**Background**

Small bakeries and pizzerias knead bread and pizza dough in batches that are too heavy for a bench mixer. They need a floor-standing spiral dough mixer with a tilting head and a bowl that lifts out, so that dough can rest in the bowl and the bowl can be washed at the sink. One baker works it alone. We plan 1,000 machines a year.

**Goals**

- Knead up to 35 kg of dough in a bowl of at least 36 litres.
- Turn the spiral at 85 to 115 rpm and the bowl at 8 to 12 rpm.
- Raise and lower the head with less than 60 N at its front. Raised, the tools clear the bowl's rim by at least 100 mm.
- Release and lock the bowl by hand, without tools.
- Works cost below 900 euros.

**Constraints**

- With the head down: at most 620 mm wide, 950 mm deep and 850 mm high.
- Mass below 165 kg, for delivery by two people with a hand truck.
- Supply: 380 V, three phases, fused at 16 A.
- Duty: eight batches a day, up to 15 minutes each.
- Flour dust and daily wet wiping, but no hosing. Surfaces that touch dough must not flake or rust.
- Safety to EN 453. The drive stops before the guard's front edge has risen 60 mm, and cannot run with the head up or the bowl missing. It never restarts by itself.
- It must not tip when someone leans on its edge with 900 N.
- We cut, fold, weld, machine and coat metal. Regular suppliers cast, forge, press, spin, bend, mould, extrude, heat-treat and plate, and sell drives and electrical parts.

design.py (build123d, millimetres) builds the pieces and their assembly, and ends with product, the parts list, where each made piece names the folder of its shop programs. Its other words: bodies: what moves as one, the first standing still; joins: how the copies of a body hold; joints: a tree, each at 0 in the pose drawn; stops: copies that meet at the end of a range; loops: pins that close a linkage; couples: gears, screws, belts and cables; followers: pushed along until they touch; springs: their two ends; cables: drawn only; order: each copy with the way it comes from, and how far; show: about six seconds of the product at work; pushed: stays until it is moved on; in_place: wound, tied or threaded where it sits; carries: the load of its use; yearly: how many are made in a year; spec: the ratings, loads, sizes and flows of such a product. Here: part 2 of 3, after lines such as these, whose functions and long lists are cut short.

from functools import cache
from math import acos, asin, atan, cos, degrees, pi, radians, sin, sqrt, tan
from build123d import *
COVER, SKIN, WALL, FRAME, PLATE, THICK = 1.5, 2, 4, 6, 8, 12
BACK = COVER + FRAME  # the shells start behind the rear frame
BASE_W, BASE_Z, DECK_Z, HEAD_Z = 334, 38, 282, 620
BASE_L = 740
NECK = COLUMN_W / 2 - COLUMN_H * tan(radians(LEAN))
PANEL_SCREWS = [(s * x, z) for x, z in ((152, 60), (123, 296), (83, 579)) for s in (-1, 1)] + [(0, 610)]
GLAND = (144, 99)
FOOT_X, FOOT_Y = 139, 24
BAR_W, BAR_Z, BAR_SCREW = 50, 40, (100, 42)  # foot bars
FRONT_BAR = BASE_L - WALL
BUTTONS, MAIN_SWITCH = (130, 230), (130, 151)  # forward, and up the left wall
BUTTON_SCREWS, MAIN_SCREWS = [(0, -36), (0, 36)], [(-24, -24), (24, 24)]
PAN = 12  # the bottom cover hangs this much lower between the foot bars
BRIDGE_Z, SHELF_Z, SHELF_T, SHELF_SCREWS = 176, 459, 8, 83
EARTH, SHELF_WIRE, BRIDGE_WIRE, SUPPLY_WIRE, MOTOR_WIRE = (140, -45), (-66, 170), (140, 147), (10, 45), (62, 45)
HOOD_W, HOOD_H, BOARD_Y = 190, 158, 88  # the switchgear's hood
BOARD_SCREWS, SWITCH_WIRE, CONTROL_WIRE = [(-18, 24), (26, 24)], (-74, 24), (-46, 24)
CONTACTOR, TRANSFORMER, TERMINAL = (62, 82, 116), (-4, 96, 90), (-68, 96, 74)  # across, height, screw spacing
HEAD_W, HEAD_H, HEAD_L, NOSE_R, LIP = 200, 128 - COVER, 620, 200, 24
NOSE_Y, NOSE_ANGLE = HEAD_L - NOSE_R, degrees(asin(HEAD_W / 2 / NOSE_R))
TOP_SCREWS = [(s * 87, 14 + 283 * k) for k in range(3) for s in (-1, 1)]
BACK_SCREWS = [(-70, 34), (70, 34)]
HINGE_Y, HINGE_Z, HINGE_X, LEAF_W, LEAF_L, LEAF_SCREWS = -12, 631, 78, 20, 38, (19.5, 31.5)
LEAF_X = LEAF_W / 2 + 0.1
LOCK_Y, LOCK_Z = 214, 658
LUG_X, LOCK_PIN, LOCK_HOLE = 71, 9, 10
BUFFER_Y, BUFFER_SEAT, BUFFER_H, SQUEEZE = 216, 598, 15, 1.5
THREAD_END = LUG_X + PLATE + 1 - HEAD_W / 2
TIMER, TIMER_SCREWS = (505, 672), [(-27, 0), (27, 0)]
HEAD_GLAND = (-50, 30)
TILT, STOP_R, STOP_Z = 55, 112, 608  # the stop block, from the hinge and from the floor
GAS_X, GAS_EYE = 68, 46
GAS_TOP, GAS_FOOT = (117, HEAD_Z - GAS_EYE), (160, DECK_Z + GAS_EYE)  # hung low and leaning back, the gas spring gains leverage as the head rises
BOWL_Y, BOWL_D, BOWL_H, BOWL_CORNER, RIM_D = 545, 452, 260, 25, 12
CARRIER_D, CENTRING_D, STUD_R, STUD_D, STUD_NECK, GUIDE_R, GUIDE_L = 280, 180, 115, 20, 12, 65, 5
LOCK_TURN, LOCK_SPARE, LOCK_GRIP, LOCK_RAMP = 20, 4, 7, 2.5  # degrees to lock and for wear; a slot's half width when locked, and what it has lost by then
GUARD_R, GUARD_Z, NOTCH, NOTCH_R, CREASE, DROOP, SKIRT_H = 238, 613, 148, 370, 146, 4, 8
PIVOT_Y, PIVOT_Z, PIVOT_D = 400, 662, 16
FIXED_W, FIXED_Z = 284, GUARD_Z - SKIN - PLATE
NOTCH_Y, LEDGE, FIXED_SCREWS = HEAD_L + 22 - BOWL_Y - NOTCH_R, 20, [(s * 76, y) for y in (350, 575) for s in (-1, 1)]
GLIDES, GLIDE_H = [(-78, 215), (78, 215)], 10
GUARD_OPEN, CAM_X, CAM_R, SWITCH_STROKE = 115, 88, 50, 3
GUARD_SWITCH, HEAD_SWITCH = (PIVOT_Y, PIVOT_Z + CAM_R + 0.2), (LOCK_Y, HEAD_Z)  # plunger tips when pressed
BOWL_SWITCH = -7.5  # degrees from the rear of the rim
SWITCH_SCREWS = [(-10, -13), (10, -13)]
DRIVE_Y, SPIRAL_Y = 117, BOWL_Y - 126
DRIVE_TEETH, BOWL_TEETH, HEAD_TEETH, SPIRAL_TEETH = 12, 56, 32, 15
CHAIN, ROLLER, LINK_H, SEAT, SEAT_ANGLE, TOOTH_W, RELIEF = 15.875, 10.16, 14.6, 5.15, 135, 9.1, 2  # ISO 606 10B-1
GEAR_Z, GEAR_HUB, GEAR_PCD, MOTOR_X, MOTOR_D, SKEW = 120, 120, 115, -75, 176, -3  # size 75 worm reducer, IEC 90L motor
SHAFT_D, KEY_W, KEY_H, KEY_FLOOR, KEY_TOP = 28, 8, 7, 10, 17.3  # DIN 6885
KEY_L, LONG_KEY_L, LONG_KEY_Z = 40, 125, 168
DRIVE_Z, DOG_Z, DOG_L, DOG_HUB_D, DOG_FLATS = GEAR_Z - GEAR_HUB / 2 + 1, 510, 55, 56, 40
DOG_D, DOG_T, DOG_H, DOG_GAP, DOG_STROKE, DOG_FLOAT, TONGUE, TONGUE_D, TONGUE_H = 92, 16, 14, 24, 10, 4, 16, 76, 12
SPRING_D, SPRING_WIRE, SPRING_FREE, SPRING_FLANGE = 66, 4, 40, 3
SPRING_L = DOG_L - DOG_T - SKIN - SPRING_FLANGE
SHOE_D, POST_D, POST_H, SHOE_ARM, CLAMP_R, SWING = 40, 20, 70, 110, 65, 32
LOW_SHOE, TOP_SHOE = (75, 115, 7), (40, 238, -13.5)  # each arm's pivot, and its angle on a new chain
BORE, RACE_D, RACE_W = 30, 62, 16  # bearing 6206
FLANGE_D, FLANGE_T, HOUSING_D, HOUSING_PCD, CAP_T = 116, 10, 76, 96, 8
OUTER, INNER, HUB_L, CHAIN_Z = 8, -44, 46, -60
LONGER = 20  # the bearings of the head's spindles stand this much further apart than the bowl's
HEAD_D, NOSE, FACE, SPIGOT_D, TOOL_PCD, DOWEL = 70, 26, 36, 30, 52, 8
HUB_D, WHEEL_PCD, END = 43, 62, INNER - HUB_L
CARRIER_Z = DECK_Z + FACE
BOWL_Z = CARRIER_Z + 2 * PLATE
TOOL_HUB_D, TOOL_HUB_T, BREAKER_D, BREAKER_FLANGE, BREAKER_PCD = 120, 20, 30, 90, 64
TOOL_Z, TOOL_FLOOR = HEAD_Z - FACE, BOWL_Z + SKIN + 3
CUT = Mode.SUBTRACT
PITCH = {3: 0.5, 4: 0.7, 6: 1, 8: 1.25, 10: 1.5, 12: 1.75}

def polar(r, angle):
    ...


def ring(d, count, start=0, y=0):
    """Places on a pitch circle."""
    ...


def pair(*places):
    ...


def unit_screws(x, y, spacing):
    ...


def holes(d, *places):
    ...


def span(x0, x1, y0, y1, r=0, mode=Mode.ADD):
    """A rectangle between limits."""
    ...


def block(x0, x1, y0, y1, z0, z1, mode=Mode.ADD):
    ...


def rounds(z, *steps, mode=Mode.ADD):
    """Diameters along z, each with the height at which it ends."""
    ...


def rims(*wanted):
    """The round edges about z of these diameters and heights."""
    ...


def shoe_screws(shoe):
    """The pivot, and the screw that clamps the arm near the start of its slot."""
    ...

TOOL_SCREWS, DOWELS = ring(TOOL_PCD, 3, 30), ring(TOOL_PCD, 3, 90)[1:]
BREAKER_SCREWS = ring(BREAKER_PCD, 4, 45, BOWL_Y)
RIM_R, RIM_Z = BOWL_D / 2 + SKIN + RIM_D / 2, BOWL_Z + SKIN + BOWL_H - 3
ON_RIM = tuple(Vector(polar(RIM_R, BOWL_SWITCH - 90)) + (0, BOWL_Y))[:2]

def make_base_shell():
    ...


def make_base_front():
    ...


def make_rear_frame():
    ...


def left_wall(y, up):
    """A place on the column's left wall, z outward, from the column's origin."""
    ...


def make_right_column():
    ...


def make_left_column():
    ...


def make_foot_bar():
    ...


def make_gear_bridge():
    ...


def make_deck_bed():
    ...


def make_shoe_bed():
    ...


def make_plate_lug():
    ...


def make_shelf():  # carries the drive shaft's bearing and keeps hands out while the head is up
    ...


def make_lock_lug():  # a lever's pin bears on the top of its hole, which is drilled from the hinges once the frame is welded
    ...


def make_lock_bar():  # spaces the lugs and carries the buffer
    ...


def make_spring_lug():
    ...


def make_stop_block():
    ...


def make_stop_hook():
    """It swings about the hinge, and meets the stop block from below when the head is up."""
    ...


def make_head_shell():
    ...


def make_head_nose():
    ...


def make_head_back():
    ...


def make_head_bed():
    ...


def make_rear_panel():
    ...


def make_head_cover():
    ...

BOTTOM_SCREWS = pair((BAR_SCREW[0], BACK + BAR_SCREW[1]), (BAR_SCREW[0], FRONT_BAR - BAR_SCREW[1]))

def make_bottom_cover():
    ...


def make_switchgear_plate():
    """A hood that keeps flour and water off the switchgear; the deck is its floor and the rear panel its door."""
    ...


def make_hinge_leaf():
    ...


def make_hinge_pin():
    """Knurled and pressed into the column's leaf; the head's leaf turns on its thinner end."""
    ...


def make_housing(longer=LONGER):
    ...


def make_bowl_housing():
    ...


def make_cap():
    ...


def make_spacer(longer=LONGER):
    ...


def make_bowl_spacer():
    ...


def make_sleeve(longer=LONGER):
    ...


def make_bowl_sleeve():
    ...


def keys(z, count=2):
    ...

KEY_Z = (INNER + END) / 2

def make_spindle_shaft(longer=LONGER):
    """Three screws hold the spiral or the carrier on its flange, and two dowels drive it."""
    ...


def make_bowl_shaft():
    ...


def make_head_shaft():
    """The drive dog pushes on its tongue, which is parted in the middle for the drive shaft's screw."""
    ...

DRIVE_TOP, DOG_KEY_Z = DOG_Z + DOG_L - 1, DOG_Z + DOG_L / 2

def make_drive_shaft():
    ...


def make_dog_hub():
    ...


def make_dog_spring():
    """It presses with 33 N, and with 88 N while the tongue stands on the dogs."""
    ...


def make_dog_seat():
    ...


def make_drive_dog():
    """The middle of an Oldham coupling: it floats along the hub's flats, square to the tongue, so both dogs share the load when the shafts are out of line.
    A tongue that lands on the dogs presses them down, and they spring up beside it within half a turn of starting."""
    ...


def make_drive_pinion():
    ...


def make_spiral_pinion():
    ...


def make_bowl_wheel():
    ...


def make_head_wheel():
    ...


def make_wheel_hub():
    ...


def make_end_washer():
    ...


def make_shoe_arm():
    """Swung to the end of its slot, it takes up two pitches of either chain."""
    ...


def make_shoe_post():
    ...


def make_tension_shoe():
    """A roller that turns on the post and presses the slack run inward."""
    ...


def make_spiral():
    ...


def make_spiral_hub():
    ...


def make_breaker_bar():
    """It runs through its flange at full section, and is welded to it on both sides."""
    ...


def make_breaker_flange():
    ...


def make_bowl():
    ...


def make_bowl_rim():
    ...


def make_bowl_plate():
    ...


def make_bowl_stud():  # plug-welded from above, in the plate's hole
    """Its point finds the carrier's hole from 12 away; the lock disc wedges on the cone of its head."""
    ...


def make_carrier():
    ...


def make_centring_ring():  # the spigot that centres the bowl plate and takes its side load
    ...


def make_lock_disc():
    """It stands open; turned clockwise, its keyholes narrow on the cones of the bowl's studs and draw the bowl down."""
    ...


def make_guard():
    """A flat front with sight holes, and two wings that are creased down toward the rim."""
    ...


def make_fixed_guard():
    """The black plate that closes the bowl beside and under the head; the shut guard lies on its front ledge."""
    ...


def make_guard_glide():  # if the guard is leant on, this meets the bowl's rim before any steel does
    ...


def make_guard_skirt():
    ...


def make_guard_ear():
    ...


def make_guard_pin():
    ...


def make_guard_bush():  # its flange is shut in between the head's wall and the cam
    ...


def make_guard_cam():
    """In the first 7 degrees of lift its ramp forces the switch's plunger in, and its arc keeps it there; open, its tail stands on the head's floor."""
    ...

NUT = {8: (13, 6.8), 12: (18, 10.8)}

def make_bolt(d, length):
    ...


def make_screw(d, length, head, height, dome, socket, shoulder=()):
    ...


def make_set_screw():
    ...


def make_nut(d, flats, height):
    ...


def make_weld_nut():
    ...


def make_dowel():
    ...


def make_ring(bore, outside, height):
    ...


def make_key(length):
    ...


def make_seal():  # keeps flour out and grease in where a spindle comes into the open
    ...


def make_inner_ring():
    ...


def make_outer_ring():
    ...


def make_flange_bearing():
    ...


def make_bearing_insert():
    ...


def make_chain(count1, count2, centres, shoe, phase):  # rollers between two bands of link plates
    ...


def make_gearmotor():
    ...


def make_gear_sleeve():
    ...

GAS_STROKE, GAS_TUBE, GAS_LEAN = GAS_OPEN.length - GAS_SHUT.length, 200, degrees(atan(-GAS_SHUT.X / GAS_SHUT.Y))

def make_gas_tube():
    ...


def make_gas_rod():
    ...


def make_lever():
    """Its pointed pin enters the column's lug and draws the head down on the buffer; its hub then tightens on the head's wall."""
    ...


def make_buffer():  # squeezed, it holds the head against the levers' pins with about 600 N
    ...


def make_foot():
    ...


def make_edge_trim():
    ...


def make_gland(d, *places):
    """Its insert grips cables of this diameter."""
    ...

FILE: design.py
def make_grommet(hole):
    with BuildPart() as part:
        rounds(1.5, (hole + 4, 0), (hole + 0.3, -THICK))
        Hole(hole / 2 - 2.5)
    return part.part


def screw_seats(places, z):
    with Locations(*places):
        rounds(0, (4.5, z), (8.5, 20), mode=CUT)

def make_button_unit():
    with BuildPart() as part:
        with BuildSketch():
            RectangleRounded(46, 86, 6)
        extrude(amount=12)
        fillet(edges().group_by(Axis.Z)[-1], 2)
        block(-17, 17, -25, 25, -35, 0)
        for y in (-13, 13):
            block(-13.1, 13.1, y - 11.1, y + 11.1, 1, 12, CUT)
        screw_seats(BUTTON_SCREWS, 6)
    return part.part


def make_button(height):
    with BuildPart() as part:
        block(-13, 13, -11, 11, 4, height)
        fillet(edges().group_by(Axis.Z)[-1], 1.5)
    return part.part


def make_main_switch():
    with BuildPart() as part:
        with BuildSketch():
            RectangleRounded(64, 64, 5)
        extrude(amount=8)
        rounds(0, (44, -55))
        rounds(-10, (8.1, 8), mode=CUT)
        screw_seats(MAIN_SCREWS, 6)
    return part.part


def make_main_knob():
    with BuildPart() as part:
        with BuildSketch(Plane.XY.offset(14)):
            SlotOverall(44, 18, rotation=90)
        extrude(amount=24)
        fillet(edges().group_by(Axis.Z)[-1], 2)
        rounds(-10, (8, 8.1), (26, 14))
    return part.part


def make_timer():  # its plate and scale
    with BuildPart() as part:
        with BuildSketch():
            RectangleRounded(66, 46, 8)
        extrude(amount=3)
        rounds(0, (38, -28))
        rounds(-10, (6.1, 3), mode=CUT)
        with PolarLocations(0, 7, 90, 270, endpoint=True):
            block(16, 21, -0.4, 0.4, 2.6, 3, CUT)
        screw_seats(TIMER_SCREWS, 3)
    return part.part


def make_timer_knob():
    with BuildPart() as part:
        rounds(-10, (6, 3.1), (26, 30))
        fillet(rims((26, 30)), 1.5)
        block(-0.5, 0.5, 3, 13, 29.4, 30, CUT)
    return part.part


def make_limit_switch():
    with BuildPart() as part:
        with BuildSketch():
            span(-14, 14, -18, -2, 2)
            holes(3.2, *SWITCH_SCREWS)
        extrude(amount=12)
        with Locations(Pos(0, 0, 6) * Rot(90)):
            rounds(2, (4.1, 17), mode=CUT)
    return part.part


def make_plunger():
    with BuildPart() as part:
        with Locations(Pos(0, 0, 6) * Rot(90)):
            rounds(0, (4, 15))
        fillet(edges().group_by(Axis.Y)[-1], 1.8)
    return part.part


def make_bowl_switch():  # from the top of the bowl's rim
    with BuildPart() as part:
        rounds(14, (12, 50), (16, 70))
        rounds(14, (8.1, 32), mode=CUT)
    return part.part


def make_bowl_plunger():  # with its roller
    with BuildPart() as part:
        rounds(3, (8, 30))
        with Locations((0, 0, 4.5)):
            Cylinder(4.5, 4, rotation=(90, 0, 0))
    return part.part


def make_switchgear(width, height, depth, spacing):
    with BuildPart() as part:
        with BuildSketch():
            Rectangle(width, spacing + 12)
            holes(4.5, *unit_screws(0, 0, spacing))
        extrude(amount=4)
        block(-width / 2, width / 2, -height / 2, height / 2, 0, depth - 15)
        block(-width / 2, width / 2, -height / 4, height / 4, 0, depth)
    return part.part


def make_earth_lug():
    with BuildPart() as part:
        rounds(0, (12, 0.8))
        block(-3, 3, 0, 8, 0, 0.8)
        block(-3, 3, 8, 16, 0, 5)
        Hole(3.2)
    return part.part


# ---- Places

def rear(y, x=0, z=0):
    """z toward the rear."""
    return Plane((x, y, z), (1, 0, 0), (0, -1, 0)).location


def side(x, y, z, way=1):
    """z toward the right, or the left."""
    return Plane((x, y, z), (0, way, 0), (way, 0, 0)).location


def on(place, spots, z=0):
    return [place * Pos(x, y, z) for x, y in spots]


DOWN = Rot(0, 180)
SPINDLES = [Pos(0, BOWL_Y, DECK_Z), Pos(0, DRIVE_Y, HEAD_Z) * DOWN, Pos(0, SPIRAL_Y, HEAD_Z) * DOWN]
TAILS = [s * Pos(0, 0, -longer) for s, longer in zip(SPINDLES, (0, LONGER, LONGER))]
RACES = [p for s, tail in zip(SPINDLES, TAILS) for p in (tail * Pos(0, 0, INNER), s * Pos(0, 0, OUTER - RACE_W))]
BETWEEN = [p * Pos(0, 0, RACE_W) for p in RACES[::2]]
ENDS = [s * Pos(0, 0, END) * DOWN for s in TAILS] + [Pos(0, DRIVE_Y, DRIVE_Z - 1) * DOWN, Pos(0, DRIVE_Y, DRIVE_TOP + 1)]
BEDS = [(LOW_SHOE, DECK_Z - WALL - PLATE, DOWN), (TOP_SHOE, HEAD_Z + WALL + PLATE, Rot())]
SHOE_ARMS = [Pos(*shoe[:2], z) * Rot(0, 0, shoe[2]) * way for shoe, z, way in BEDS]
SHOES = [arm * Pos(0, SHOE_ARM, PLATE) for arm in SHOE_ARMS]
SHOE_BOLTS = [Pos(*p, z) * way * Pos(0, 0, PLATE) for shoe, z, way in BEDS for p in shoe_screws(shoe)]
GEAR_AT, DOG_AT = Pos(0, DRIVE_Y, GEAR_Z) * Rot(0, 0, SKEW), Pos(0, DRIVE_Y, DOG_Z)
DECK, HEAD, CARRIER = Pos(0, 0, DECK_Z), Pos(0, 0, HEAD_Z), Pos(0, BOWL_Y, CARRIER_Z)
BARS = [Pos(0, BACK, BAR_Z), Pos(0, FRONT_BAR, BAR_Z) * Rot(0, 0, 180)]
FEET = [p for bar in BARS for p in on(bar, pair((FOOT_X, FOOT_Y)), -BAR_Z)]
LEAVES = [side(s * (HINGE_X + up * LEAF_X), HINGE_Y, HINGE_Z) * Rot(90 - 90 * up) for up in (-1, 1) for s in (-1, 1)]
BUTTON_AT, MAIN_AT, TIMER_AT = DECK * left_wall(*BUTTONS), DECK * left_wall(*MAIN_SWITCH), side(HEAD_W / 2, *TIMER)
SWITCHES = [side(-LUG_X, *HEAD_SWITCH), side(WALL - HEAD_W / 2, *GUARD_SWITCH) * Rot(0, 0, 180)]
RIM_AT = Pos(*ON_RIM, RIM_Z + RIM_D / 2) * Rot(0, 0, BOWL_SWITCH)
BOARD = rear(BOARD_Y, 0, DECK_Z)
GUIDES = on(CARRIER, ring(2 * GUIDE_R, 3, 30), -GUIDE_L)
PIN_ENDS = [side(s * x, PIVOT_Y, PIVOT_Z, s * way) for s in (-1, 1) for x, way in ((CAM_X, -1), (NOTCH, 1))]
SPIRAL_AT = Pos(0, SPIRAL_Y, TOOL_Z)
BRIDGE = Pos(0, DRIVE_Y, BRIDGE_Z + PLATE)
SHELF = Pos(0, DRIVE_Y, SHELF_Z + SHELF_T)
BEARING_BOLTS = on(SHELF, ring(SHELF_SCREWS * sqrt(2), 4, 45), 14)
M8_BOLTS = on(BRIDGE, ring(GEAR_PCD, 4, 45 + SKEW)) + [p for s in TAILS[:2] for p in on(s, ring(WHEEL_PCD, 4, 45), CHAIN_Z + TOOTH_W / 2)]
BREAKER_BOLTS = on(HEAD, BREAKER_SCREWS, WALL + PLATE)
EARTH_AT, TERMINAL_AT = BRIDGE * Pos(EARTH), BOARD * Pos(TERMINAL[:2])

if __name__ == "__main__":
    dome_6x8, dome_6x10 = (make_screw(6, length, 10.5, 3.3, 2.9, 4) for length in (8, 10))
    dome_4x6, dome_4x8, dome_4x10 = (make_screw(4, length, 7.6, 2.2, 1.9, 2.5) for length in (6, 8, 10))
    bolt_8x20, bolt_8x30, bolt_10x25, bolt_10x30 = make_bolt(8, 20), make_bolt(8, 30), make_bolt(10, 25), make_bolt(10, 30)
    assembly = Compound(children=[
        DECK * make_base_shell(),  # Base shell
        rear(BASE_L, 0, DECK_Z) * make_base_front(),  # Base front
        rear(BACK) * make_rear_frame(),  # Rear frame
        DECK * make_left_column(),  # Left column
        DECK * make_right_column(),  # Right column
        *[p * make_foot_bar() for p in BARS],  # Foot bar
        Pos(0, DRIVE_Y, BRIDGE_Z) * make_gear_bridge(),  # Gear bridge
        Pos(0, BOWL_Y, DECK_Z - WALL - PLATE) * make_deck_bed(),  # Deck bed
        Pos(0, 0, DECK_Z - WALL - PLATE) * make_shoe_bed(),  # Shoe bed
        rear(BOARD_Y + SKIN + PLATE, 0, DECK_Z) * make_plate_lug(),  # Plate lug
        Pos(0, DRIVE_Y, SHELF_Z) * make_shelf(),  # Shelf
        *[side(x, LOCK_Y, LOCK_Z) * make_lock_lug() for x in (-LUG_X - PLATE, LUG_X)],  # Lock lug
        Pos(0, BUFFER_Y, BUFFER_SEAT) * make_lock_bar(),  # Lock bar
        Pos(0, BUFFER_Y, HEAD_Z + SQUEEZE - BUFFER_H) * make_buffer(),  # Buffer
        Pos(0, BUFFER_Y, BUFFER_SEAT) * make_nut(8, *NUT[8]),  # Buffer nut
        *[side(GAS_X + 5.5, *at) * Rot(0, 0, a) * make_spring_lug() for at, a in ((GAS_FOOT, 0), (GAS_TOP, 180))],  # Spring lug
        Pos(-NECK + WALL - 0.5, HINGE_Y + STOP_R, STOP_Z) * make_stop_block(),  # Stop block
        side(-LUG_X - PLATE, HINGE_Y, HINGE_Z) * make_stop_hook(),  # Stop hook
        HEAD * make_head_shell(),  # Head shell
        Pos(0, NOSE_Y, HEAD_Z) * make_head_nose(),  # Head nose
        rear(BACK, 0, HEAD_Z) * make_head_back(),  # Head back
        Pos(0, 0, HEAD_Z + WALL) * make_head_bed(),  # Head bed
        *[side(s * (HEAD_W / 2 - WALL), LOCK_Y, LOCK_Z, -s) * make_weld_nut() for s in (-1, 1)],  # Weld nut
        rear(COVER) * make_rear_panel(),  # Rear panel
        HEAD * make_head_cover(),  # Head cover
        Pos(0, 0, BAR_Z - COVER - PAN) * make_bottom_cover(),  # Bottom cover
        *[p * dome_6x8 for p in on(rear(0), PANEL_SCREWS)],  # Panel screw
        *[p * dome_4x6 for p in on(HEAD, TOP_SCREWS, HEAD_H + COVER)],  # Cover screw
        *[p * dome_6x8 for p in on(rear(0, 0, HEAD_Z), BACK_SCREWS)],  # Back screw
        *[p * DOWN * dome_6x10 for p in on(Pos(), BOTTOM_SCREWS, BAR_Z - COVER)],  # Bottom screw
        *[p * make_foot() for p in FEET],  # Foot
        *[p * Pos(0, 0, BAR_Z) * DOWN * make_nut(12, *NUT[12]) for p in FEET],  # Foot nut
        *[p * make_hinge_leaf() for p in LEAVES],  # Hinge leaf
        *[p * Pos(BACK - HINGE_Y, v) * Rot(0, 90) * make_screw(6, 14, 10, 6, 0.5, 5) for p in LEAVES for v in LEAF_SCREWS],  # Hinge screw
        *[side(s * (HINGE_X - LEAF_X - LEAF_W / 2), HINGE_Y, HINGE_Z, -s) * make_hinge_pin() for s in (-1, 1)],  # Hinge pin
        *[side(s * HEAD_W / 2, LOCK_Y, LOCK_Z, s) * make_lever() for s in (-1, 1)],  # Clamp lever

        Pos(GAS_X, *GAS_TOP) * Rot(180 + GAS_LEAN) * make_gas_tube(),  # Gas spring tube
        Pos(GAS_X, *GAS_FOOT) * Rot(GAS_LEAN) * make_gas_rod(),  # Gas spring rod
        *[side(GAS_X - 6.5, *at, -1) * make_screw(8, 25, 16, 7, 0.5, 5, ((10, -12),)) for at in (GAS_FOOT, GAS_TOP)],  # Gas spring screw
        GEAR_AT * make_gearmotor(),  # Gearmotor
        Pos(0, DRIVE_Y, GEAR_Z) * make_gear_sleeve(),  # Gearmotor sleeve

        *[p * make_ring(8.4, 15, 0.8) for p in M8_BOLTS],  # Serrated washer
        *[p * Pos(0, 0, 0.8) * bolt_8x20 for p in M8_BOLTS[:4]],  # Gearmotor screw
        Pos(0, DRIVE_Y, DRIVE_Z) * make_drive_shaft(),  # Drive shaft
        Pos(KEY_FLOOR, DRIVE_Y, LONG_KEY_Z) * make_key(LONG_KEY_L),  # Long key
        Pos(0, DRIVE_Y, DECK_Z + CHAIN_Z) * make_drive_pinion(),  # Drive pinion
        SHELF * make_flange_bearing(),  # Flange bearing
        SHELF * Pos(0, 0, 2) * make_bearing_insert(),  # Flange bearing insert
        SHELF * Pos(-BORE / 2 - 6, 0, 36) * Rot(0, -90) * make_set_screw(),  # Set screw
        *[p * Pos(0, 0, 2.2) * bolt_10x30 for p in BEARING_BOLTS],  # Bearing screw
        DOG_AT * make_dog_hub(),  # Dog hub
        DOG_AT * Pos(0, 0, SPRING_FLANGE) * make_dog_spring(),  # Dog spring
        DOG_AT * Pos(0, 0, SPRING_FLANGE + SPRING_L) * make_dog_seat(),  # Dog seat
        DOG_AT * Pos(0, 0, DOG_L - DOG_T) * make_drive_dog(),  # Drive dog
        SPINDLES[0] * make_bowl_housing(),  # Bowl housing
        *[s * make_housing() for s in SPINDLES[1:]],  # Housing
        *[s * make_cap() for s in SPINDLES],  # Cap
        *[s * Pos(0, 0, FLANGE_T) * make_seal() for s in SPINDLES[::2]],  # Seal
        *[p * make_outer_ring() for p in RACES],  # Bearing outer ring
        *[p * make_inner_ring() for p in RACES],  # Bearing inner ring
        BETWEEN[0] * make_bowl_spacer(),  # Bowl spacer
        *[p * make_spacer() for p in BETWEEN[1:]],  # Spacer
        BETWEEN[0] * make_bowl_sleeve(),  # Bowl sleeve
        *[p * make_sleeve() for p in BETWEEN[1:]],  # Sleeve
        *[p * bolt_8x30 for s in SPINDLES for p in on(s, ring(HOUSING_PCD, 4, 45), FLANGE_T + CAP_T)],  # Housing screw
        SPINDLES[0] * make_bowl_shaft(),  # Bowl shaft
        SPINDLES[2] * make_spindle_shaft(),  # Spindle shaft
        *[p * make_dowel() for s in SPINDLES[::2] for p in on(s, DOWELS, NOSE)],  # Dowel
        SPINDLES[1] * make_head_shaft(),  # Head shaft
        *[s * p * make_key(KEY_L) for s in [t * Pos(0, 0, KEY_Z) for t in TAILS] + [Pos(0, DRIVE_Y, DOG_KEY_Z)] for p in keys(0)],  # Key
        *[s * make_wheel_hub() for s in TAILS[:2]],  # Wheel hub
        TAILS[0] * Pos(0, 0, CHAIN_Z) * make_bowl_wheel(),  # Bowl wheel
        TAILS[1] * Pos(0, 0, CHAIN_Z) * make_head_wheel(),  # Head wheel
        TAILS[2] * Pos(0, 0, CHAIN_Z) * make_spiral_pinion(),  # Spiral pinion
        *[p * Pos(0, 0, 0.8) * bolt_8x20 for p in M8_BOLTS[4:]],  # Wheel screw
        *[p * make_end_washer() for p in ENDS],  # End washer
        *[p * make_ring(10.2, 18, 2.2) for p in [end * Pos(0, 0, WALL) for end in ENDS] + BEARING_BOLTS + BREAKER_BOLTS],  # Lock washer
        *[p * Pos(0, 0, WALL + 2.2) * bolt_10x25 for p in ENDS],  # End screw
        Pos(0, DRIVE_Y, DECK_Z + CHAIN_Z) * make_chain(DRIVE_TEETH, BOWL_TEETH, BOWL_Y - DRIVE_Y, LOW_SHOE, 0),  # Bowl chain
        Pos(0, DRIVE_Y, HEAD_Z + LONGER - CHAIN_Z) * make_chain(HEAD_TEETH, SPIRAL_TEETH, SPIRAL_Y - DRIVE_Y, TOP_SHOE, 180),  # Head chain
        *[p * make_shoe_arm() for p in SHOE_ARMS],  # Shoe arm
        *[p * make_shoe_post() for p in SHOES],  # Shoe post
        *[p * Pos(0, 0, 0.25) * make_tension_shoe() for p in SHOES],  # Tension shoe
        *[p * Pos(0, 0, POST_H) * make_ring(10.5, 30, 2.5) for p in SHOES],  # Post washer
        *[p * Pos(0, 0, POST_H + 2.5) * make_bolt(10, 80) for p in SHOES],  # Post screw
        *[p * make_ring(8.4, 15, 0.8) for p in SHOE_BOLTS],  # Shoe washer
        *[p * Pos(0, 0, 0.8) * make_bolt(8, 16) for p in SHOE_BOLTS],  # Shoe screw
        SPIRAL_AT * make_spiral(),  # Spiral
        SPIRAL_AT * make_spiral_hub(),  # Spiral hub
        *[p * DOWN * bolt_10x30 for p in on(SPIRAL_AT, TOOL_SCREWS, -TOOL_HUB_T)],  # Spiral screw
        Pos(0, BOWL_Y, HEAD_Z) * make_breaker_bar(),  # Breaker bar
        Pos(0, BOWL_Y, HEAD_Z) * make_breaker_flange(),  # Breaker flange
        *[p * Pos(0, 0, 2.2) * bolt_10x25 for p in BREAKER_BOLTS],  # Breaker screw
        CARRIER * make_carrier(),  # Carrier
        CARRIER * Pos(0, 0, PLATE) * make_centring_ring(),  # Centring ring
        *[p * make_bolt(10, 20) for p in on(CARRIER, TOOL_SCREWS, PLATE)],  # Carrier screw
        CARRIER * Rot(0, 0, LOCK_TURN) * make_lock_disc(),  # Lock disc
        CARRIER * make_edge_trim(),  # Edge trim
        *[p * Pos(0, 0, 1) * make_ring(10.5, 20, 2) for p in GUIDES],  # Slide washer
        *[p * make_ring(10.5, 20, 1) for p in GUIDES],  # Wave washer
        *[p * DOWN * make_screw(8, GUIDE_L + 11, 18, 4.5, 1, 5, ((10, -GUIDE_L),)) for p in GUIDES],  # Guide screw
        Pos(0, BOWL_Y, BOWL_Z) * make_bowl(),  # Bowl
        Pos(0, BOWL_Y, RIM_Z) * make_bowl_rim(),  # Bowl rim
        Pos(0, BOWL_Y, BOWL_Z - PLATE) * make_bowl_plate(),  # Bowl plate
        *[p * make_bowl_stud() for p in on(CARRIER, ring(2 * STUD_R, 3, 90), PLATE)],  # Bowl stud
        Pos(0, BOWL_Y, GUARD_Z) * make_guard(),  # Guard
        Pos(0, BOWL_Y, GUARD_Z - SKIN) * make_guard_skirt(),  # Guard skirt
        *[p * make_guard_glide() for p in on(Pos(0, BOWL_Y), GLIDES, GUARD_Z - SKIN - GLIDE_H)],  # Guard glide
        *[p * dome_4x10 for p in on(Pos(0, BOWL_Y), GLIDES, GUARD_Z)],  # Glide screw
        Pos(0, BOWL_Y, FIXED_Z) * make_fixed_guard(),  # Fixed guard
        *[p * make_ring(6.4, 16, HEAD_Z - FIXED_Z - PLATE) for p in on(Pos(), FIXED_SCREWS, FIXED_Z + PLATE)],  # Guard spacer
        *[p * make_ring(6.4, 18, 1.6) for p in on(Pos(), FIXED_SCREWS, FIXED_Z - 1.6)],  # Fixed guard washer
        *[p * DOWN * make_screw(6, 25, 10.5, 3.3, 2.9, 4) for p in on(Pos(), FIXED_SCREWS, FIXED_Z - 1.6)],  # Fixed guard screw
        *[side(x, PIVOT_Y, PIVOT_Z) * make_guard_ear() for x in (-NOTCH, NOTCH - WALL)],  # Guard ear
        *[side(s * (CAM_X + WALL), PIVOT_Y, PIVOT_Z, s) * make_guard_pin() for s in (-1, 1)],  # Guard pin
        *[side(s * (HEAD_W / 2 - WALL), PIVOT_Y, PIVOT_Z, s) * make_guard_bush() for s in (-1, 1)],  # Guard bush
        *[side(x, PIVOT_Y, PIVOT_Z) * make_guard_cam() for x in (-CAM_X - WALL, CAM_X)],  # Guard cam
        *[p * make_ring(6.4, 18, 1.6) for p in PIN_ENDS],  # Guard washer
        *[p * Pos(0, 0, 1.6) * dome_6x10 for p in PIN_ENDS],  # Guard screw
        rear(COVER, *GLAND) * make_gland(10, (0, 0)),  # Cable gland
        Pos(*HEAD_GLAND, HEAD_Z + WALL) * make_gland(2, *pair((2, 0))),  # Wire gland
        *[p * make_grommet(14) for p in (Pos(*SHELF_WIRE, SHELF_Z + SHELF_T), Pos(*BRIDGE_WIRE, BRIDGE_Z + PLATE), DECK * Pos(MOTOR_WIRE), BOARD * Pos(CONTROL_WIRE))],  # Grommet
        *[p * make_grommet(20) for p in (DECK * Pos(SUPPLY_WIRE), BOARD * Pos(SWITCH_WIRE))],  # Lead grommet
        BUTTON_AT * make_button_unit(),  # Button unit
        BUTTON_AT * Pos(0, 13) * make_button(16),  # Start button
        BUTTON_AT * Pos(0, -13) * make_button(18),  # Stop button
        MAIN_AT * make_main_switch(),  # Main switch
        MAIN_AT * make_main_knob(),  # Main switch knob
        TIMER_AT * make_timer(),  # Timer
        TIMER_AT * make_timer_knob(),  # Timer knob
        *[p * make_limit_switch() for p in SWITCHES],  # Limit switch
        *[p * Pos(0, out) * make_plunger() for p, out in zip(SWITCHES, (0, SWITCH_STROKE))],  # Limit switch plunger
        RIM_AT * make_bowl_switch(),  # Bowl switch
        RIM_AT * make_bowl_plunger(),  # Bowl switch plunger
        Pos(*ON_RIM, HEAD_Z + WALL + PLATE) * make_nut(12, 18, 6),  # Switch nut
        *[p * make_screw(3, 16, 5.6, 2.4, 1.2, 2) for s in SWITCHES for p in on(s, SWITCH_SCREWS, 12)],  # Switch screw
        Pos(0, BOARD_Y, DECK_Z) * make_switchgear_plate(),  # Switchgear plate
        *[p * dome_6x10 for p in on(BOARD, BOARD_SCREWS)],  # Plate screw
        BOARD * Pos(CONTACTOR[:2]) * make_switchgear(45, 100, 82, CONTACTOR[2]),  # Contactor
        BOARD * Pos(TRANSFORMER[:2]) * make_switchgear(76, 70, 67, TRANSFORMER[2]),  # Transformer
        *[p * dome_4x8 for p in on(BOARD, unit_screws(*CONTACTOR) + unit_screws(*TRANSFORMER), 4) + on(TIMER_AT, TIMER_SCREWS, 3) + on(BOARD, unit_screws(*TERMINAL), 4)],  # Unit screw
        *[p * dome_4x10 for p in on(BUTTON_AT, BUTTON_SCREWS, 6) + on(MAIN_AT, MAIN_SCREWS, 6)],  # Button screw
        TERMINAL_AT * make_switchgear(36, 64, 50, TERMINAL[2]),  # Mains terminal
        EARTH_AT * make_ring(6.4, 11, 0.7),  # Earth lock washer
        EARTH_AT * Pos(0, 0, 0.7) * make_earth_lug(),  # Earth lug
        EARTH_AT * Pos(0, 0, 1.5) * make_bolt(6, 10),  # Earth screw
    ])


def copies(name, *numbers):
    return [f"{name}-{n}" for n in numbers or (1,)]


def made(material, finish, *names):
    return {n: {"folder": n.lower().replace(" ", "_"), "material": material, "finish": finish} for n in names}


def bought(name, finish, *pieces, **more):
    return {n: {"bought": name, "finish": finish, **more} for n in pieces}


def thread(d, start, end, male=True, pitch=0):
    return {"male": male, "d": d, "pitch": pitch or PITCH[d], "from": start, "to": end}


def put(way, travel, *names, **more):
    return {"put": [c for n in names for c in ([n] if isinstance(n, str) else n)], "from": way, "travel": travel, **more}


def each(way, travel, *names):
    return [put(way, travel, n) for n in names]


def via(moves, *names):
    return [{"put": [n] if isinstance(n, str) else n, "path": moves} for n in names]


def joint(name, kind, base, at, axis, **more):
    return {"name": name, "type": kind, "on": base, "moves": name, "at": list(at), "axis": list(axis), **more}


def wire(d, colour, *points):
    """A cable through points; those above the column lie in the head."""
    return {"d": d, "finish": f"{colour} plastic", "through": [["head" if p[2] > HEAD_Z else "frame", list(p[:3]), *p[3:]] for p in points]}


def at(place, *point):
    return tuple((place * Pos(*point)).position)


PAINT, ZINC, STAINLESS, BLACK = "#d6dadd paint", "zinc steel", "stainless steel", "#262626 plastic"
PATCH = "with thread lock patch DIN 267-28"  # screws with a short grip are bought coated; the patch locks again after a cover has been off
X, Y, Z, LEFT, REAR, BELOW = [1, 0, 0], [0, 1, 0], [0, 0, 1], [-1, 0, 0], [0, -1, 0], [0, 0, -1]
OUT = list(Plane(BUTTON_AT).z_dir)
IN = [-v for v in OUT]
UNLOCKED = {"left lever": 2160, "right lever": 2160}
RAISED = {**UNLOCKED, "head": TILT}
SHAFTS = ["Bowl shaft-1", "Head shaft-1", "Spindle shaft-1"]
HOUSINGS, SPACERS, SLEEVES = ([f"Bowl {name.lower()}-1", *copies(name, 1, 2)] for name in ("Housing", "Spacer", "Sleeve"))


def through(place, z, way, dx=0):
    """A cable's way up or down through a grommet whose flange is at this height."""
    return [(place[0] + dx, place[1], z - 6 + way[2] * s, way) for s in (-14, 14)]


def hood(place, way, dx=0):
    """A cable's way out of the hood or into it."""
    return [(place[0] + dx, BOARD_Y + 5 + way[1] * s, DECK_Z + place[1], way) for s in (-12, 12)]


def spindle_steps(n, out, hub, seal=None, *dowels):
    """The shaft stands on its flange while each bearing is pressed on by its inner ring, and the housing slides over both; the spindle is bolted in, and its sprocket goes on."""
    up, races = out[2], lambda k: [f"Bearing outer ring-{k}", f"Bearing inner ring-{k}"]
    tail, cap = [0, 0, -up], [{"group": f"cap {n}", "steps": [{"put": [f"Cap-{n}"]}, put(out, 20, seal)]}] if seal else []
    return [*cap, {"group": f"spindle {n}", "steps": [{"put": [SHAFTS[n - 1]]}, *each(out, 30, *dowels), *each(tail, 135, f"@cap {n}" if seal else f"Cap-{n}", races(2 * n), SPACERS[n - 1], SLEEVES[n - 1], races(2 * n - 1), HOUSINGS[n - 1]),
                                                     *via([[5 * up, 0, 0], [0, 0, -50 * up]], f"Key-{2 * n - 1}"), *via([[-5 * up, 0, 0], [0, 0, -50 * up]], f"Key-{2 * n}")]},
            *each(out, 125, f"@spindle {n}", copies("Housing screw", *range(4 * n - 3, 4 * n + 1))), *via([[0, 0, -90 * up], [0, -10, 0], [0, 0, -160 * up]], hub, f"End washer-{n}", f"Lock washer-{n}", f"End screw-{n}")]


def shoe_steps(n, way):
    return {"group": f"shoe {n}", "steps": [{"put": [f"Shoe arm-{n}"]}, *each(way, 90, *[f"{p}-{n}" for p in ("Shoe post", "Tension shoe", "Post washer", "Post screw")])]}


def wheel_steps(n, name, way):
    return {"group": f"wheel {n}", "steps": [{"put": [f"Wheel hub-{n}"]}, *each(way, 30, f"{name}-1", copies("Serrated washer", *range(4 * n + 1, 4 * n + 5)), copies("Wheel screw", *range(4 * n - 3, 4 * n + 1)))]}


def guard_steps(n, inward):
    """The bush, pin and cam of one side go in from inside the head."""
    return [*via([[40 * inward, 0, 0], [0, 0, 120]], f"Guard bush-{n}"), *via([[80 * inward, 0, 0], [0, 0, 120]], f"Guard pin-{n}"),
            *via([[22 * inward, 0, 0], [0, 0, 140]], f"Guard cam-{n}", f"Guard washer-{2 * n - 1}", f"Guard screw-{2 * n - 1}"), *each([-inward, 0, 0], 120, f"Guard washer-{2 * n}", f"Guard screw-{2 * n}")]

FRAME_WELDS = [(c, "Base shell-1") for c in ("Deck bed-1", "Shoe bed-1", "Plate lug-1", "Gear bridge-1", "Base front-1", "Left column-1", "Right column-1", "Spring lug-1", "Rear frame-1", "Foot bar-1", "Foot bar-2")] \
    + [(c, "Left column-1") for c in ("Right column-1", "Lock lug-1", "Stop block-1", "Shelf-1", "Rear frame-1")] + [(c, "Right column-1") for c in ("Lock lug-2", "Shelf-1", "Rear frame-1")] \
    + [("Shelf-1", "Rear frame-1"), ("Lock bar-1", "Lock lug-1"), ("Lock bar-1", "Lock lug-2")]
WELDS = FRAME_WELDS + [(c, "Head shell-1") for c in ("Head bed-1", "Head nose-1", "Head back-1", "Spring lug-2", "Stop hook-1", "Weld nut-1", "Weld nut-2")] + [(c, "Guard-1") for c in ("Guard skirt-1", "Guard ear-1", "Guard ear-2")] \
    + [(c, "Bowl plate-1") for c in copies("Bowl stud", 1, 2, 3) + ["Bowl-1"]] + [("Bowl rim-1", "Bowl-1"), ("Spiral-1", "Spiral hub-1"), ("Breaker bar-1", "Breaker flange-1"), ("Centring ring-1", "Carrier-1")]  # MIG on the frame, TIG on stainless

TURNING = [[SHAFTS[n - 1], SPACERS[n - 1], *[c for p in ("Bearing inner ring", "Key") for c in copies(p, 2 * n - 1, 2 * n)], *[f"{p}-{n}" for p in ("End washer", "Lock washer", "End screw")]] for n in (1, 2, 3)]

product = {
    "name": "Spiral dough mixer, 40 litres, with tilting head and removable bowl",
    "yearly": 1000,
    "pieces": {
        **made("mild steel S235", PAINT, "Base shell", "Base front", "Rear frame", "Left column", "Right column", "Foot bar", "Gear bridge", "Deck bed", "Shoe bed", "Plate lug", "Shelf", "Lock lug", "Lock bar", "Spring lug", "Stop block", "Stop hook", "Head shell", "Head nose", "Head back", "Head bed"),
        **made("steel DC01", PAINT, "Rear panel", "Head cover", "Bottom cover"),
        **made("mild steel S235", ZINC, "Hinge leaf", "End washer", "Guard cam", "Switchgear plate", "Shoe arm", "Shoe post", "Dog seat"),
        **made("steel C45", ZINC, "Hinge pin"),
        **made("cast iron", "nickel", "Housing", "Bowl housing", "Cap"),
        **made("mild steel S235", "steel", "Spacer", "Sleeve", "Bowl spacer", "Bowl sleeve"),
        **made("alloy steel 42CrMo4", "nickel", "Spindle shaft", "Bowl shaft", "Head shaft"),
        **made("alloy steel 42CrMo4", "blackened steel", "Drive dog", "Dog hub"),
        **made("spring steel", "blackened steel", "Dog spring"),
        **made("steel C45", "blackened steel", "Drive shaft", "Drive pinion", "Spiral pinion", "Bowl wheel", "Head wheel", "Wheel hub"),
        **made("acetal (POM)", "white plastic", "Tension shoe", "Guard bush", "Guard glide"),
        **made("acetal (POM)", "#101010 plastic", "Fixed guard"),
        **made("stainless steel 304", STAINLESS, "Spiral", "Spiral hub", "Breaker bar", "Breaker flange", "Bowl", "Bowl rim", "Bowl plate", "Bowl stud", "Carrier", "Centring ring", "Lock disc", "Guard", "Guard skirt", "Guard ear", "Guard pin"),
        **bought(f"ISO7380 M6x8 {PATCH}", STAINLESS, "Panel screw", "Back screw"),
        **bought(f"ISO7380 M6x10 {PATCH}", STAINLESS, "Bottom screw", "Guard screw", "Plate screw"),
        **bought("ISO7380 M6x25", STAINLESS, "Fixed guard screw"),
        **bought(f"ISO7380 M4x6 {PATCH}", STAINLESS, "Cover screw"),
        **bought("ISO7380 M4x8", STAINLESS, "Unit screw"),
        **bought("ISO7380 M4x10", STAINLESS, "Button screw", "Glide screw"),
        **bought("ISO7045 M3x16", ZINC, "Switch screw"),
        **bought("ISO4762 M6x14", "blackened steel", "Hinge screw"),  # class 12.9
        **bought("ISO4017 M8x16", ZINC, "Shoe screw"),
        **bought("ISO4017 M6x10", ZINC, "Earth screw"),
        **bought("ISO4017 M8x20", ZINC, "Gearmotor screw", "Wheel screw"),
        **bought("ISO4017 M10x20", STAINLESS, "Carrier screw"),
        **bought("ISO4017 M8x30", STAINLESS, "Housing screw"),
        **bought("ISO4017 M10x30", STAINLESS, "Spiral screw"),
        **bought("ISO4017 M10x80", ZINC, "Post screw"),
        **bought("ISO2338 8x20", STAINLESS, "Dowel"),
        **bought("ISO4017 M10x25", ZINC, "End screw"),
        **bought("ISO4017 M10x25", STAINLESS, "Breaker screw"),
        **bought("ISO4017 M10x30", ZINC, "Bearing screw"),
        **bought("ISO4032 M12", ZINC, "Foot nut"),
        **bought("ISO4032 M8", ZINC, "Buffer nut"),
        **bought("ISO4035 M12x1", ZINC, "Switch nut"),
        **bought("serrated lock washer DIN 6798 A 6.4", ZINC, "Earth lock washer"),
        **bought("spring lock washer DIN 127 B 10", ZINC, "Lock washer"),
        **bought("ring cable lug 6.4, for two wires", "brass", "Earth lug", material="copper"),
        **bought("serrated lock washer DIN 6798 A 8.4", ZINC, "Serrated washer", "Shoe washer"),
        **bought("NYLON M10", "white plastic", "Slide washer"),
        **bought("wave spring washer 10.5 x 20 x 0.25, 1.7 high, 95 N at its fitted height of 1", STAINLESS, "Wave washer", material="stainless spring steel 301"),
        **bought("large washer ISO 7093, 6.4 x 18", STAINLESS, "Guard washer", "Fixed guard washer", material="stainless steel 304"),
        **bought("large washer ISO 7093, 10.5 x 30", STAINLESS, "Post washer", material="stainless steel 304"),
        **bought("spacer sleeve 6.4 x 16 x 9", STAINLESS, "Guard spacer", material="stainless steel 304"),
        **bought("rubber buffer 30 x 15 with an M8 stud", "black rubber", "Buffer", material="rubber NBR", threads=[thread(8, [0, 0, 0], [0, 0, -20])]),
        **bought("weld nut DIN 929 M12", PAINT, "Weld nut", material="mild steel S235", threads=[thread(12, [0, 0, -0.8], [0, 0, 10], False)]),
        **bought("shoulder screw ISO 7379, 10 x 12 M8", "blackened steel", "Gas spring screw", threads=[thread(8, [0, 0, -12], [0, 0, -25])]),
        **bought("low-head shoulder screw M8, shoulder 10 x 5", STAINLESS, "Guide screw", material="stainless steel 304", threads=[thread(8, [0, 0, -GUIDE_L], [0, 0, -GUIDE_L - 11])]),
        **bought("parallel key DIN 6885 A 8 x 7 x 40", "steel", "Key"),
        **bought("parallel key DIN 6885 A 8 x 7 x 125", "steel", "Long key"),
        **bought("ball bearing 6206-2RS, 30 x 62 x 16", "steel", "Bearing outer ring", "Bearing inner ring", grams=100),
        **bought("flange bearing unit UCF 206", "dark grey paint", "Flange bearing"),
        **bought("flange bearing unit UCF 206", "steel", "Flange bearing insert", threads=[thread(6, [-22, 0, 34], [-15, 0, 34], False)]),
        **bought("ISO4026 M6x6", "blackened steel", "Set screw"),
        **bought("shaft seal 38 x 52 x 7", "black rubber", "Seal", material="rubber NBR"),
        **bought("roller chain 10B-1, 90 links", "blackened steel", "Bowl chain", grams=1350),
        **bought("roller chain 10B-1, 62 links", "blackened steel", "Head chain", grams=930),
        **bought("worm gear motor 380 V 1500 W, three-phase, frame 90L, 1400 rpm, 30:1, hollow shaft 28", "#3f5f8a paint", "Gearmotor", grams=23000, threads=[thread(8, [x, y, BRIDGE_Z - GEAR_Z], [x, y, BRIDGE_Z - GEAR_Z - 15], False) for x, y in ring(GEAR_PCD, 4, 45)]),
        **bought("worm gear motor 380 V 1500 W, three-phase, frame 90L, 1400 rpm, 30:1, hollow shaft 28", "steel", "Gearmotor sleeve"),
        **bought("gas spring 10/22, 750 N, stroke 140, 379 between its eyes, oil-damped at full length", "black paint", "Gas spring tube", "Gas spring rod", grams=200),
        **bought("clamp lever 92 mm with M12 pointed pin stud", BLACK, "Clamp lever", grams=130, threads=[thread(12, [0, 0, 0], [0, 0, THREAD_END])]),
        **bought("levelling foot 50 mm, M12", BLACK, "Foot", grams=110, threads=[thread(12, [0, 0, 26], [0, 0, 68])]),
        **bought("rubber edge trim clip profile for 2 mm sheet", "black rubber", "Edge trim", material="rubber EPDM"),
        **bought("cable gland M20 x 1.5", "#d0d0d0 plastic", "Cable gland", grams=15, threads=[thread(20, [0, 0, 0], [0, 0, -8], pitch=1.5)]),
        **bought("cable gland M20 x 1.5 with a two-hole insert", "nickel", "Wire gland", grams=40, threads=[thread(20, [0, 0, 0], [0, 0, -8], pitch=1.5)]),
        **bought("push-in cable grommet for a 14 mm hole", "black rubber", "Grommet", material="rubber EPDM"),
        **bought("push-in cable grommet for a 20 mm hole", "black rubber", "Lead grommet", material="rubber EPDM"),
        **bought("start-stop push button switch 24 V, IP65", "#d0d0d0 plastic", "Button unit", grams=70),
        **bought("start-stop push button switch 24 V, IP65", "#1f9d63 plastic", "Start button", grams=5),
        **bought("start-stop push button switch 24 V, IP65", "#e3261e plastic", "Stop button", grams=5),
        **bought("rotary main switch 380 V 16 A, three poles, in an IP54 rear cover", BLACK, "Main switch", "Main switch knob", grams=70),
        **bought("mechanical timer switch 24 V, 30 minutes", BLACK, "Timer", "Timer knob", grams=40),
        **bought("plunger limit switch 24 V, IP67, changeover with positive opening", BLACK, "Limit switch", "Limit switch plunger", material="PBT-GF30"),
        **bought("roller plunger limit switch 24 V, IP67, M12 x 1", STAINLESS, "Bowl switch", grams=45, threads=[thread(12, [0, 0, 14], [0, 0, 50], pitch=1)]),
        **bought("roller plunger limit switch 24 V, IP67, M12 x 1", STAINLESS, "Bowl switch plunger"),
        **bought("mains terminal block 380 V for the supply lead, with three 10 A slow fuses and earth", "grey plastic", "Mains terminal", grams=120),
        **bought("contactor 380 V 9 A with overload relay set to 3.7 A, coil 24 V", "grey plastic", "Contactor", grams=480),
        **bought("control transformer 380 V to 24 V, 30 VA, with fuse", "dark grey paint", "Transformer", grams=1100),
    },
    "bodies": {
        "frame": ["Base shell-1"],
        "drive": ["Drive shaft-1", "Long key-1", "Key-7", "Key-8", "Drive pinion-1", "Dog hub-1", "Gearmotor sleeve-1", "Flange bearing insert-1", "Set screw-1", *[c for n in ("End washer", "Lock washer", "End screw") for c in copies(n, 4, 5)]],
        "dog seat": ["Dog seat-1", "Dog spring-1"], "dog": ["Drive dog-1"],
        "carrier": TURNING[0] + ["Carrier-1", "Centring ring-1", "Wheel hub-1", "Bowl wheel-1", *copies("Dowel", 1, 2), *copies("Wheel screw", 1, 2, 3, 4), *copies("Serrated washer", 5, 6, 7, 8),
                                 *[c for n in ("Carrier screw", "Guide screw", "Wave washer", "Slide washer") for c in copies(n, 1, 2, 3)]],
        "disc": ["Lock disc-1", "Edge trim-1"],
        "bowl": ["Bowl-1", "Bowl rim-1", "Bowl plate-1", *copies("Bowl stud", 1, 2, 3)],
        "head": [f"{n}-1" for n in ("Head shell", "Head nose", "Head back", "Head bed", "Head cover", "Head chain", "Stop hook", "Breaker bar", "Breaker flange", "Fixed guard", "Bowl switch", "Switch nut", "Timer", "Wire gland")]
        + [f"{n}-2" for n in ("Spring lug", "Gas spring screw", "Shoe arm", "Shoe post", "Tension shoe", "Post washer", "Post screw", "Limit switch", "Seal")] + HOUSINGS[1:] + SLEEVES[1:] + copies("Cap", 2, 3)
        + [c for n in ("Breaker screw", "Guard spacer", "Fixed guard washer", "Fixed guard screw") for c in copies(n, 1, 2, 3, 4)] + copies("Lock washer", 10, 11, 12, 13) + copies("Shoe washer", 3, 4) + copies("Shoe screw", 3, 4)
        + copies("Weld nut", 1, 2) + copies("Guard bush", 1, 2) + copies("Hinge leaf", 3, 4) + copies("Hinge screw", 5, 6, 7, 8) + copies("Cover screw", *range(1, 7)) + copies("Back screw", 1, 2)
        + copies("Bearing outer ring", 3, 4, 5, 6) + copies("Housing screw", *range(5, 13)) + copies("Switch screw", 3, 4) + copies("Unit screw", 5, 6),
        "head shaft": TURNING[1] + ["Wheel hub-2", "Head wheel-1", *copies("Wheel screw", 5, 6, 7, 8), *copies("Serrated washer", 9, 10, 11, 12)],
        "spiral": TURNING[2] + ["Spiral pinion-1", "Spiral-1", "Spiral hub-1", *copies("Dowel", 3, 4), *copies("Spiral screw", 1, 2, 3)],
        "guard": ["Guard-1", "Guard skirt-1", *[c for n in ("Guard ear", "Guard pin", "Guard cam", "Guard glide", "Glide screw") for c in copies(n, 1, 2)], *copies("Guard washer", 1, 2, 3, 4), *copies("Guard screw", 1, 2, 3, 4)],
        "left lever": ["Clamp lever-1"], "right lever": ["Clamp lever-2"], "gas rod": ["Gas spring rod-1"], "gas tube": ["Gas spring tube-1"],
        "start": ["Start button-1"], "stop": ["Stop button-1"], "main switch": ["Main switch knob-1"], "timer": ["Timer knob-1"],
        "head switch": ["Limit switch plunger-1"], "guard switch": ["Limit switch plunger-2"], "bowl switch": ["Bowl switch plunger-1"],
    },
    "joins": [[*w, "weld"] for w in WELDS] + [[f"Hinge pin-{n}", f"Hinge leaf-{n}", "press"] for n in (1, 2)] + [["Seal-1", "Cap-1", "press"], ["Seal-2", "Cap-3", "press"]]
    + [[f"Bearing inner ring-{k + 1}", SHAFTS[k // 2], "press"] for k in range(6)] + [[f"Guard bush-{n}", "Head shell-1", "press"] for n in (1, 2)]
    + [[f"Dowel-{k + 1}", SHAFTS[k // 2 * 2], "press"] for k in range(4)] + [["Edge trim-1", "Lock disc-1", "clamp"]]
    + [[a, f"{b}-1", "press"] for a, b in zip(copies("Grommet", 1, 2, 3, 4) + copies("Lead grommet", 1, 2), ("Shelf", "Gear bridge", *["Base shell", "Switchgear plate"] * 2))],
    "joints": [
        joint("drive", "hinge", "frame", (0, DRIVE_Y, GEAR_Z), Z),  # the gearmotor's output, 47 rpm
        joint("dog seat", "slide", "drive", at(DOG_AT, 0, 0, DOG_L - DOG_T), BELOW, range=[0, DOG_STROKE]),
        joint("dog", "slide", "dog seat", at(DOG_AT, 0, 0, DOG_L), X, range=[-DOG_FLOAT, DOG_FLOAT], after=RAISED),
        joint("carrier", "hinge", "frame", (0, BOWL_Y, DECK_Z), Z),
        joint("disc", "hinge", "carrier", (0, BOWL_Y, CARRIER_Z), Z, range=[-LOCK_TURN, 0], holds_by=["Slide washer-1", "Lock disc-1"]),  # the wave washers press these together
        joint("head", "hinge", "frame", (0, HINGE_Y, HINGE_Z), X, range=[0, TILT], after=UNLOCKED),
        joint("bowl", "slide", "carrier", (0, BOWL_Y, BOWL_Z), Z, range=[0, 40], comes_out=True, holds_by="hand", after=RAISED),
        joint("head shaft", "hinge", "head", (0, DRIVE_Y, HEAD_Z), Z),
        joint("spiral", "hinge", "head", (0, SPIRAL_Y, HEAD_Z), Z),
        joint("guard", "hinge", "head", (0, PIVOT_Y, PIVOT_Z), X, range=[0, GUARD_OPEN], holds_by="hand"),  # open, it leans past centre on its stop
        joint("left lever", "screw", "head", (-HEAD_W / 2, LOCK_Y, LOCK_Z), LEFT, pitch=PITCH[12], range=[0, 3600], comes_out=True, holds_by=["Clamp lever-1", "Head shell-1"]),
        joint("right lever", "screw", "head", (HEAD_W / 2, LOCK_Y, LOCK_Z), X, pitch=PITCH[12], range=[0, 3600], comes_out=True, holds_by=["Clamp lever-2", "Head shell-1"]),
        joint("gas rod", "hinge", "frame", (GAS_X, *GAS_FOOT), X),
        joint("gas tube", "slide", "gas rod", (GAS_X, *GAS_FOOT), (0, *polar(1, 90 + GAS_LEAN)), range=[0, GAS_STROKE]),
        joint("start", "slide", "frame", at(BUTTON_AT, 0, 13, 8), IN, range=[0, 3]),
        joint("stop", "slide", "frame", at(BUTTON_AT, 0, -13, 8), IN, range=[0, 3]),
        joint("main switch", "hinge", "frame", MAIN_AT.position, IN, range=[0, 90], holds_by=["Main switch knob-1", "Main switch-1"]),
        joint("timer", "hinge", "head", TIMER_AT.position, X, range=[0, 270], holds_by=["Timer knob-1", "Timer-1"]),  # its clockwork runs it back to 0
        joint("head switch", "slide", "frame", at(SWITCHES[0], 0, -5, 6), Z, range=[0, SWITCH_STROKE]),  # closed while it is pressed
        joint("guard switch", "slide", "head", at(SWITCHES[1], 0, -5, 6), BELOW, range=[-SWITCH_STROKE, 0]),  # forced open once it is pressed in by 1.5
        joint("bowl switch", "slide", "head", at(RIM_AT, 0, 0, 20), BELOW, range=[0, SWITCH_STROKE]),  # closed only while the head is down on a bowl
    ],
    "stops": [{"joint": j, "at": v, "between": [a, b]} for j, v, a, b in (
        ("head", 0, "Head shell-1", "Left column-1"), ("head", TILT, "Stop hook-1", "Stop block-1"), ("guard", 0, "Guard-1", "Fixed guard-1"), ("guard", GUARD_OPEN, "Guard cam-1", "Head shell-1"),
        ("disc", 0, "Lock disc-1", "Guide screw-1"), ("disc", -LOCK_TURN, "Lock disc-1", "Bowl stud-1"), ("bowl", 0, "Bowl plate-1", "Carrier-1"),
        ("dog seat", DOG_STROKE, "Dog seat-1", "Dog hub-1"), ("dog", -DOG_FLOAT, "Drive dog-1", "Dog hub-1"), ("dog", DOG_FLOAT, "Drive dog-1", "Dog hub-1"))],
    "springs": [{"copy": "Dog spring-1", "from": ["drive", at(DOG_AT, 0, 0, SPRING_FLANGE)], "to": ["dog seat", at(DOG_AT, 0, 0, SPRING_FLANGE + SPRING_L)]},
                {"copy": "Gas spring tube-1", "from": ["frame", [GAS_X, *GAS_FOOT]], "to": ["head", [GAS_X, *GAS_TOP]]}],  # 114 Nm against the shut head's 130, and 97 against 77 on the stop
    "loops": [{"between": ["gas tube", "head"], "at": [GAS_X, *GAS_TOP], "axis": X}],
    "couples": [{"follows": "carrier", "drive": "drive", "between": ["Bowl wheel-1", "Drive pinion-1"], "belt": "Bowl chain-1"},
                {"follows": "spiral", "drive": "head shaft", "between": ["Spiral pinion-1", "Head wheel-1"], "belt": "Head chain-1"}],
    "followers": [{"joint": "head shaft", "between": ["Head shaft-1", "Drive dog-1"], "pushed": True},
                  {"joint": "head switch", "between": ["Limit switch plunger-1", "Head shell-1"], "toward": 1}, {"joint": "guard switch", "between": ["Limit switch plunger-2", "Guard cam-1"], "toward": 1},
                  {"joint": "bowl switch", "between": ["Bowl switch plunger-1", "Bowl rim-1"], "toward": 1}],
    "order": [
        {"put": ["Base shell-1"]}, *each(BELOW, 260, "Deck bed-1", "Shoe bed-1", "Gear bridge-1"), put(Y, 20, "Base front-1"), *each(Z, 40, "Spring lug-1", "Plate lug-1", "Left column-1", "Right column-1"), *each(Z, 120, copies("Lock lug", 1, 2), "Lock bar-1"),
        *each(REAR, 260, "Stop block-1", "Shelf-1", "Rear frame-1"), put(BELOW, 30, copies("Foot bar", 1, 2)),
        wheel_steps(1, "Bowl wheel", Z), *spindle_steps(1, Z, "@wheel 1", "Seal-1", copies("Dowel", 1, 2)),
        shoe_steps(1, BELOW), *via([[0, 0, -5], [0, 110, 0], [0, 0, -260]], "@shoe 1"), *via([[0, 0, -26], [0, -200, 0]], copies("Shoe washer", 1, 2), copies("Shoe screw", 1, 2)),
        *via([[0, 12, -18], [0, 21, 0], [0, 0, -200]], ["Gearmotor-1", "Gearmotor sleeve-1"]), *via([[0, 0, 25], [0, -200, 0]], copies("Serrated washer", 1, 2, 3, 4), copies("Gearmotor screw", 1, 2, 3, 4)),
        *via([[0, 0, 25], [-50, 0, 0], [0, -200, 0]], "Grommet-2", "Earth lock washer-1", "Earth lug-1", "Earth screw-1"), *via([[0, 0, 20], [0, -80, 0]], ["Grommet-3", "Lead grommet-1"]),
        {"group": "switchgear", "steps": [{"put": ["Switchgear plate-1"]}, put(REAR, 100, "Contactor-1", "Transformer-1", "Mains terminal-1", "Grommet-4", "Lead grommet-2"), put(REAR, 100, copies("Unit screw", 1, 2, 3, 4, 7, 8))]},
        *via([[0, 0, 12], [0, -170, 0]], "Drive pinion-1"), {"group": "shaft", "steps": [{"put": ["Drive shaft-1"]}, put(X, 20, "Long key-1")]}, put(Z, 620, "@shaft"),
        put(Z, 200, "Flange bearing-1", "Flange bearing insert-1"), *each(Z, 200, copies("Lock washer", 6, 7, 8, 9), copies("Bearing screw", 1, 2, 3, 4), "Grommet-1"), *via([[-15, 0, 0], [0, 0, 160]], "Set screw-1"),
        *via([[10, 0, 0], [0, 0, 160]], "Key-7"), *via([[-10, 0, 0], [0, 0, 160]], "Key-8"), *each(Z, 160, "Dog hub-1", "Dog spring-1", "Dog seat-1", "Drive dog-1", "End washer-5", "Lock washer-5", "End screw-5"), *each(BELOW, 80, "End washer-4", "Lock washer-4", "End screw-4"),
        {"put": ["Bowl chain-1"], "in_place": "wound"}, *each(BELOW, 40, "Bottom cover-1", copies("Bottom screw", 1, 2, 3, 4)),
        *[s for n in (1, 2, 3, 4) for s in ({"group": f"foot {n}", "steps": [{"put": [f"Foot-{n}"]}, put(Z, 50, f"Foot nut-{n}")]}, put(BELOW, 40, f"@foot {n}"))],
        *each(OUT, 130, ["Button unit-1", "Start button-1", "Stop button-1"], ["Main switch-1", "Main switch knob-1"], copies("Button screw", 1, 2, 3, 4)),
        *via([[25, 0, 0], [0, 0, 90]], ["Limit switch-1", "Limit switch plunger-1"], copies("Switch screw", 1, 2)),
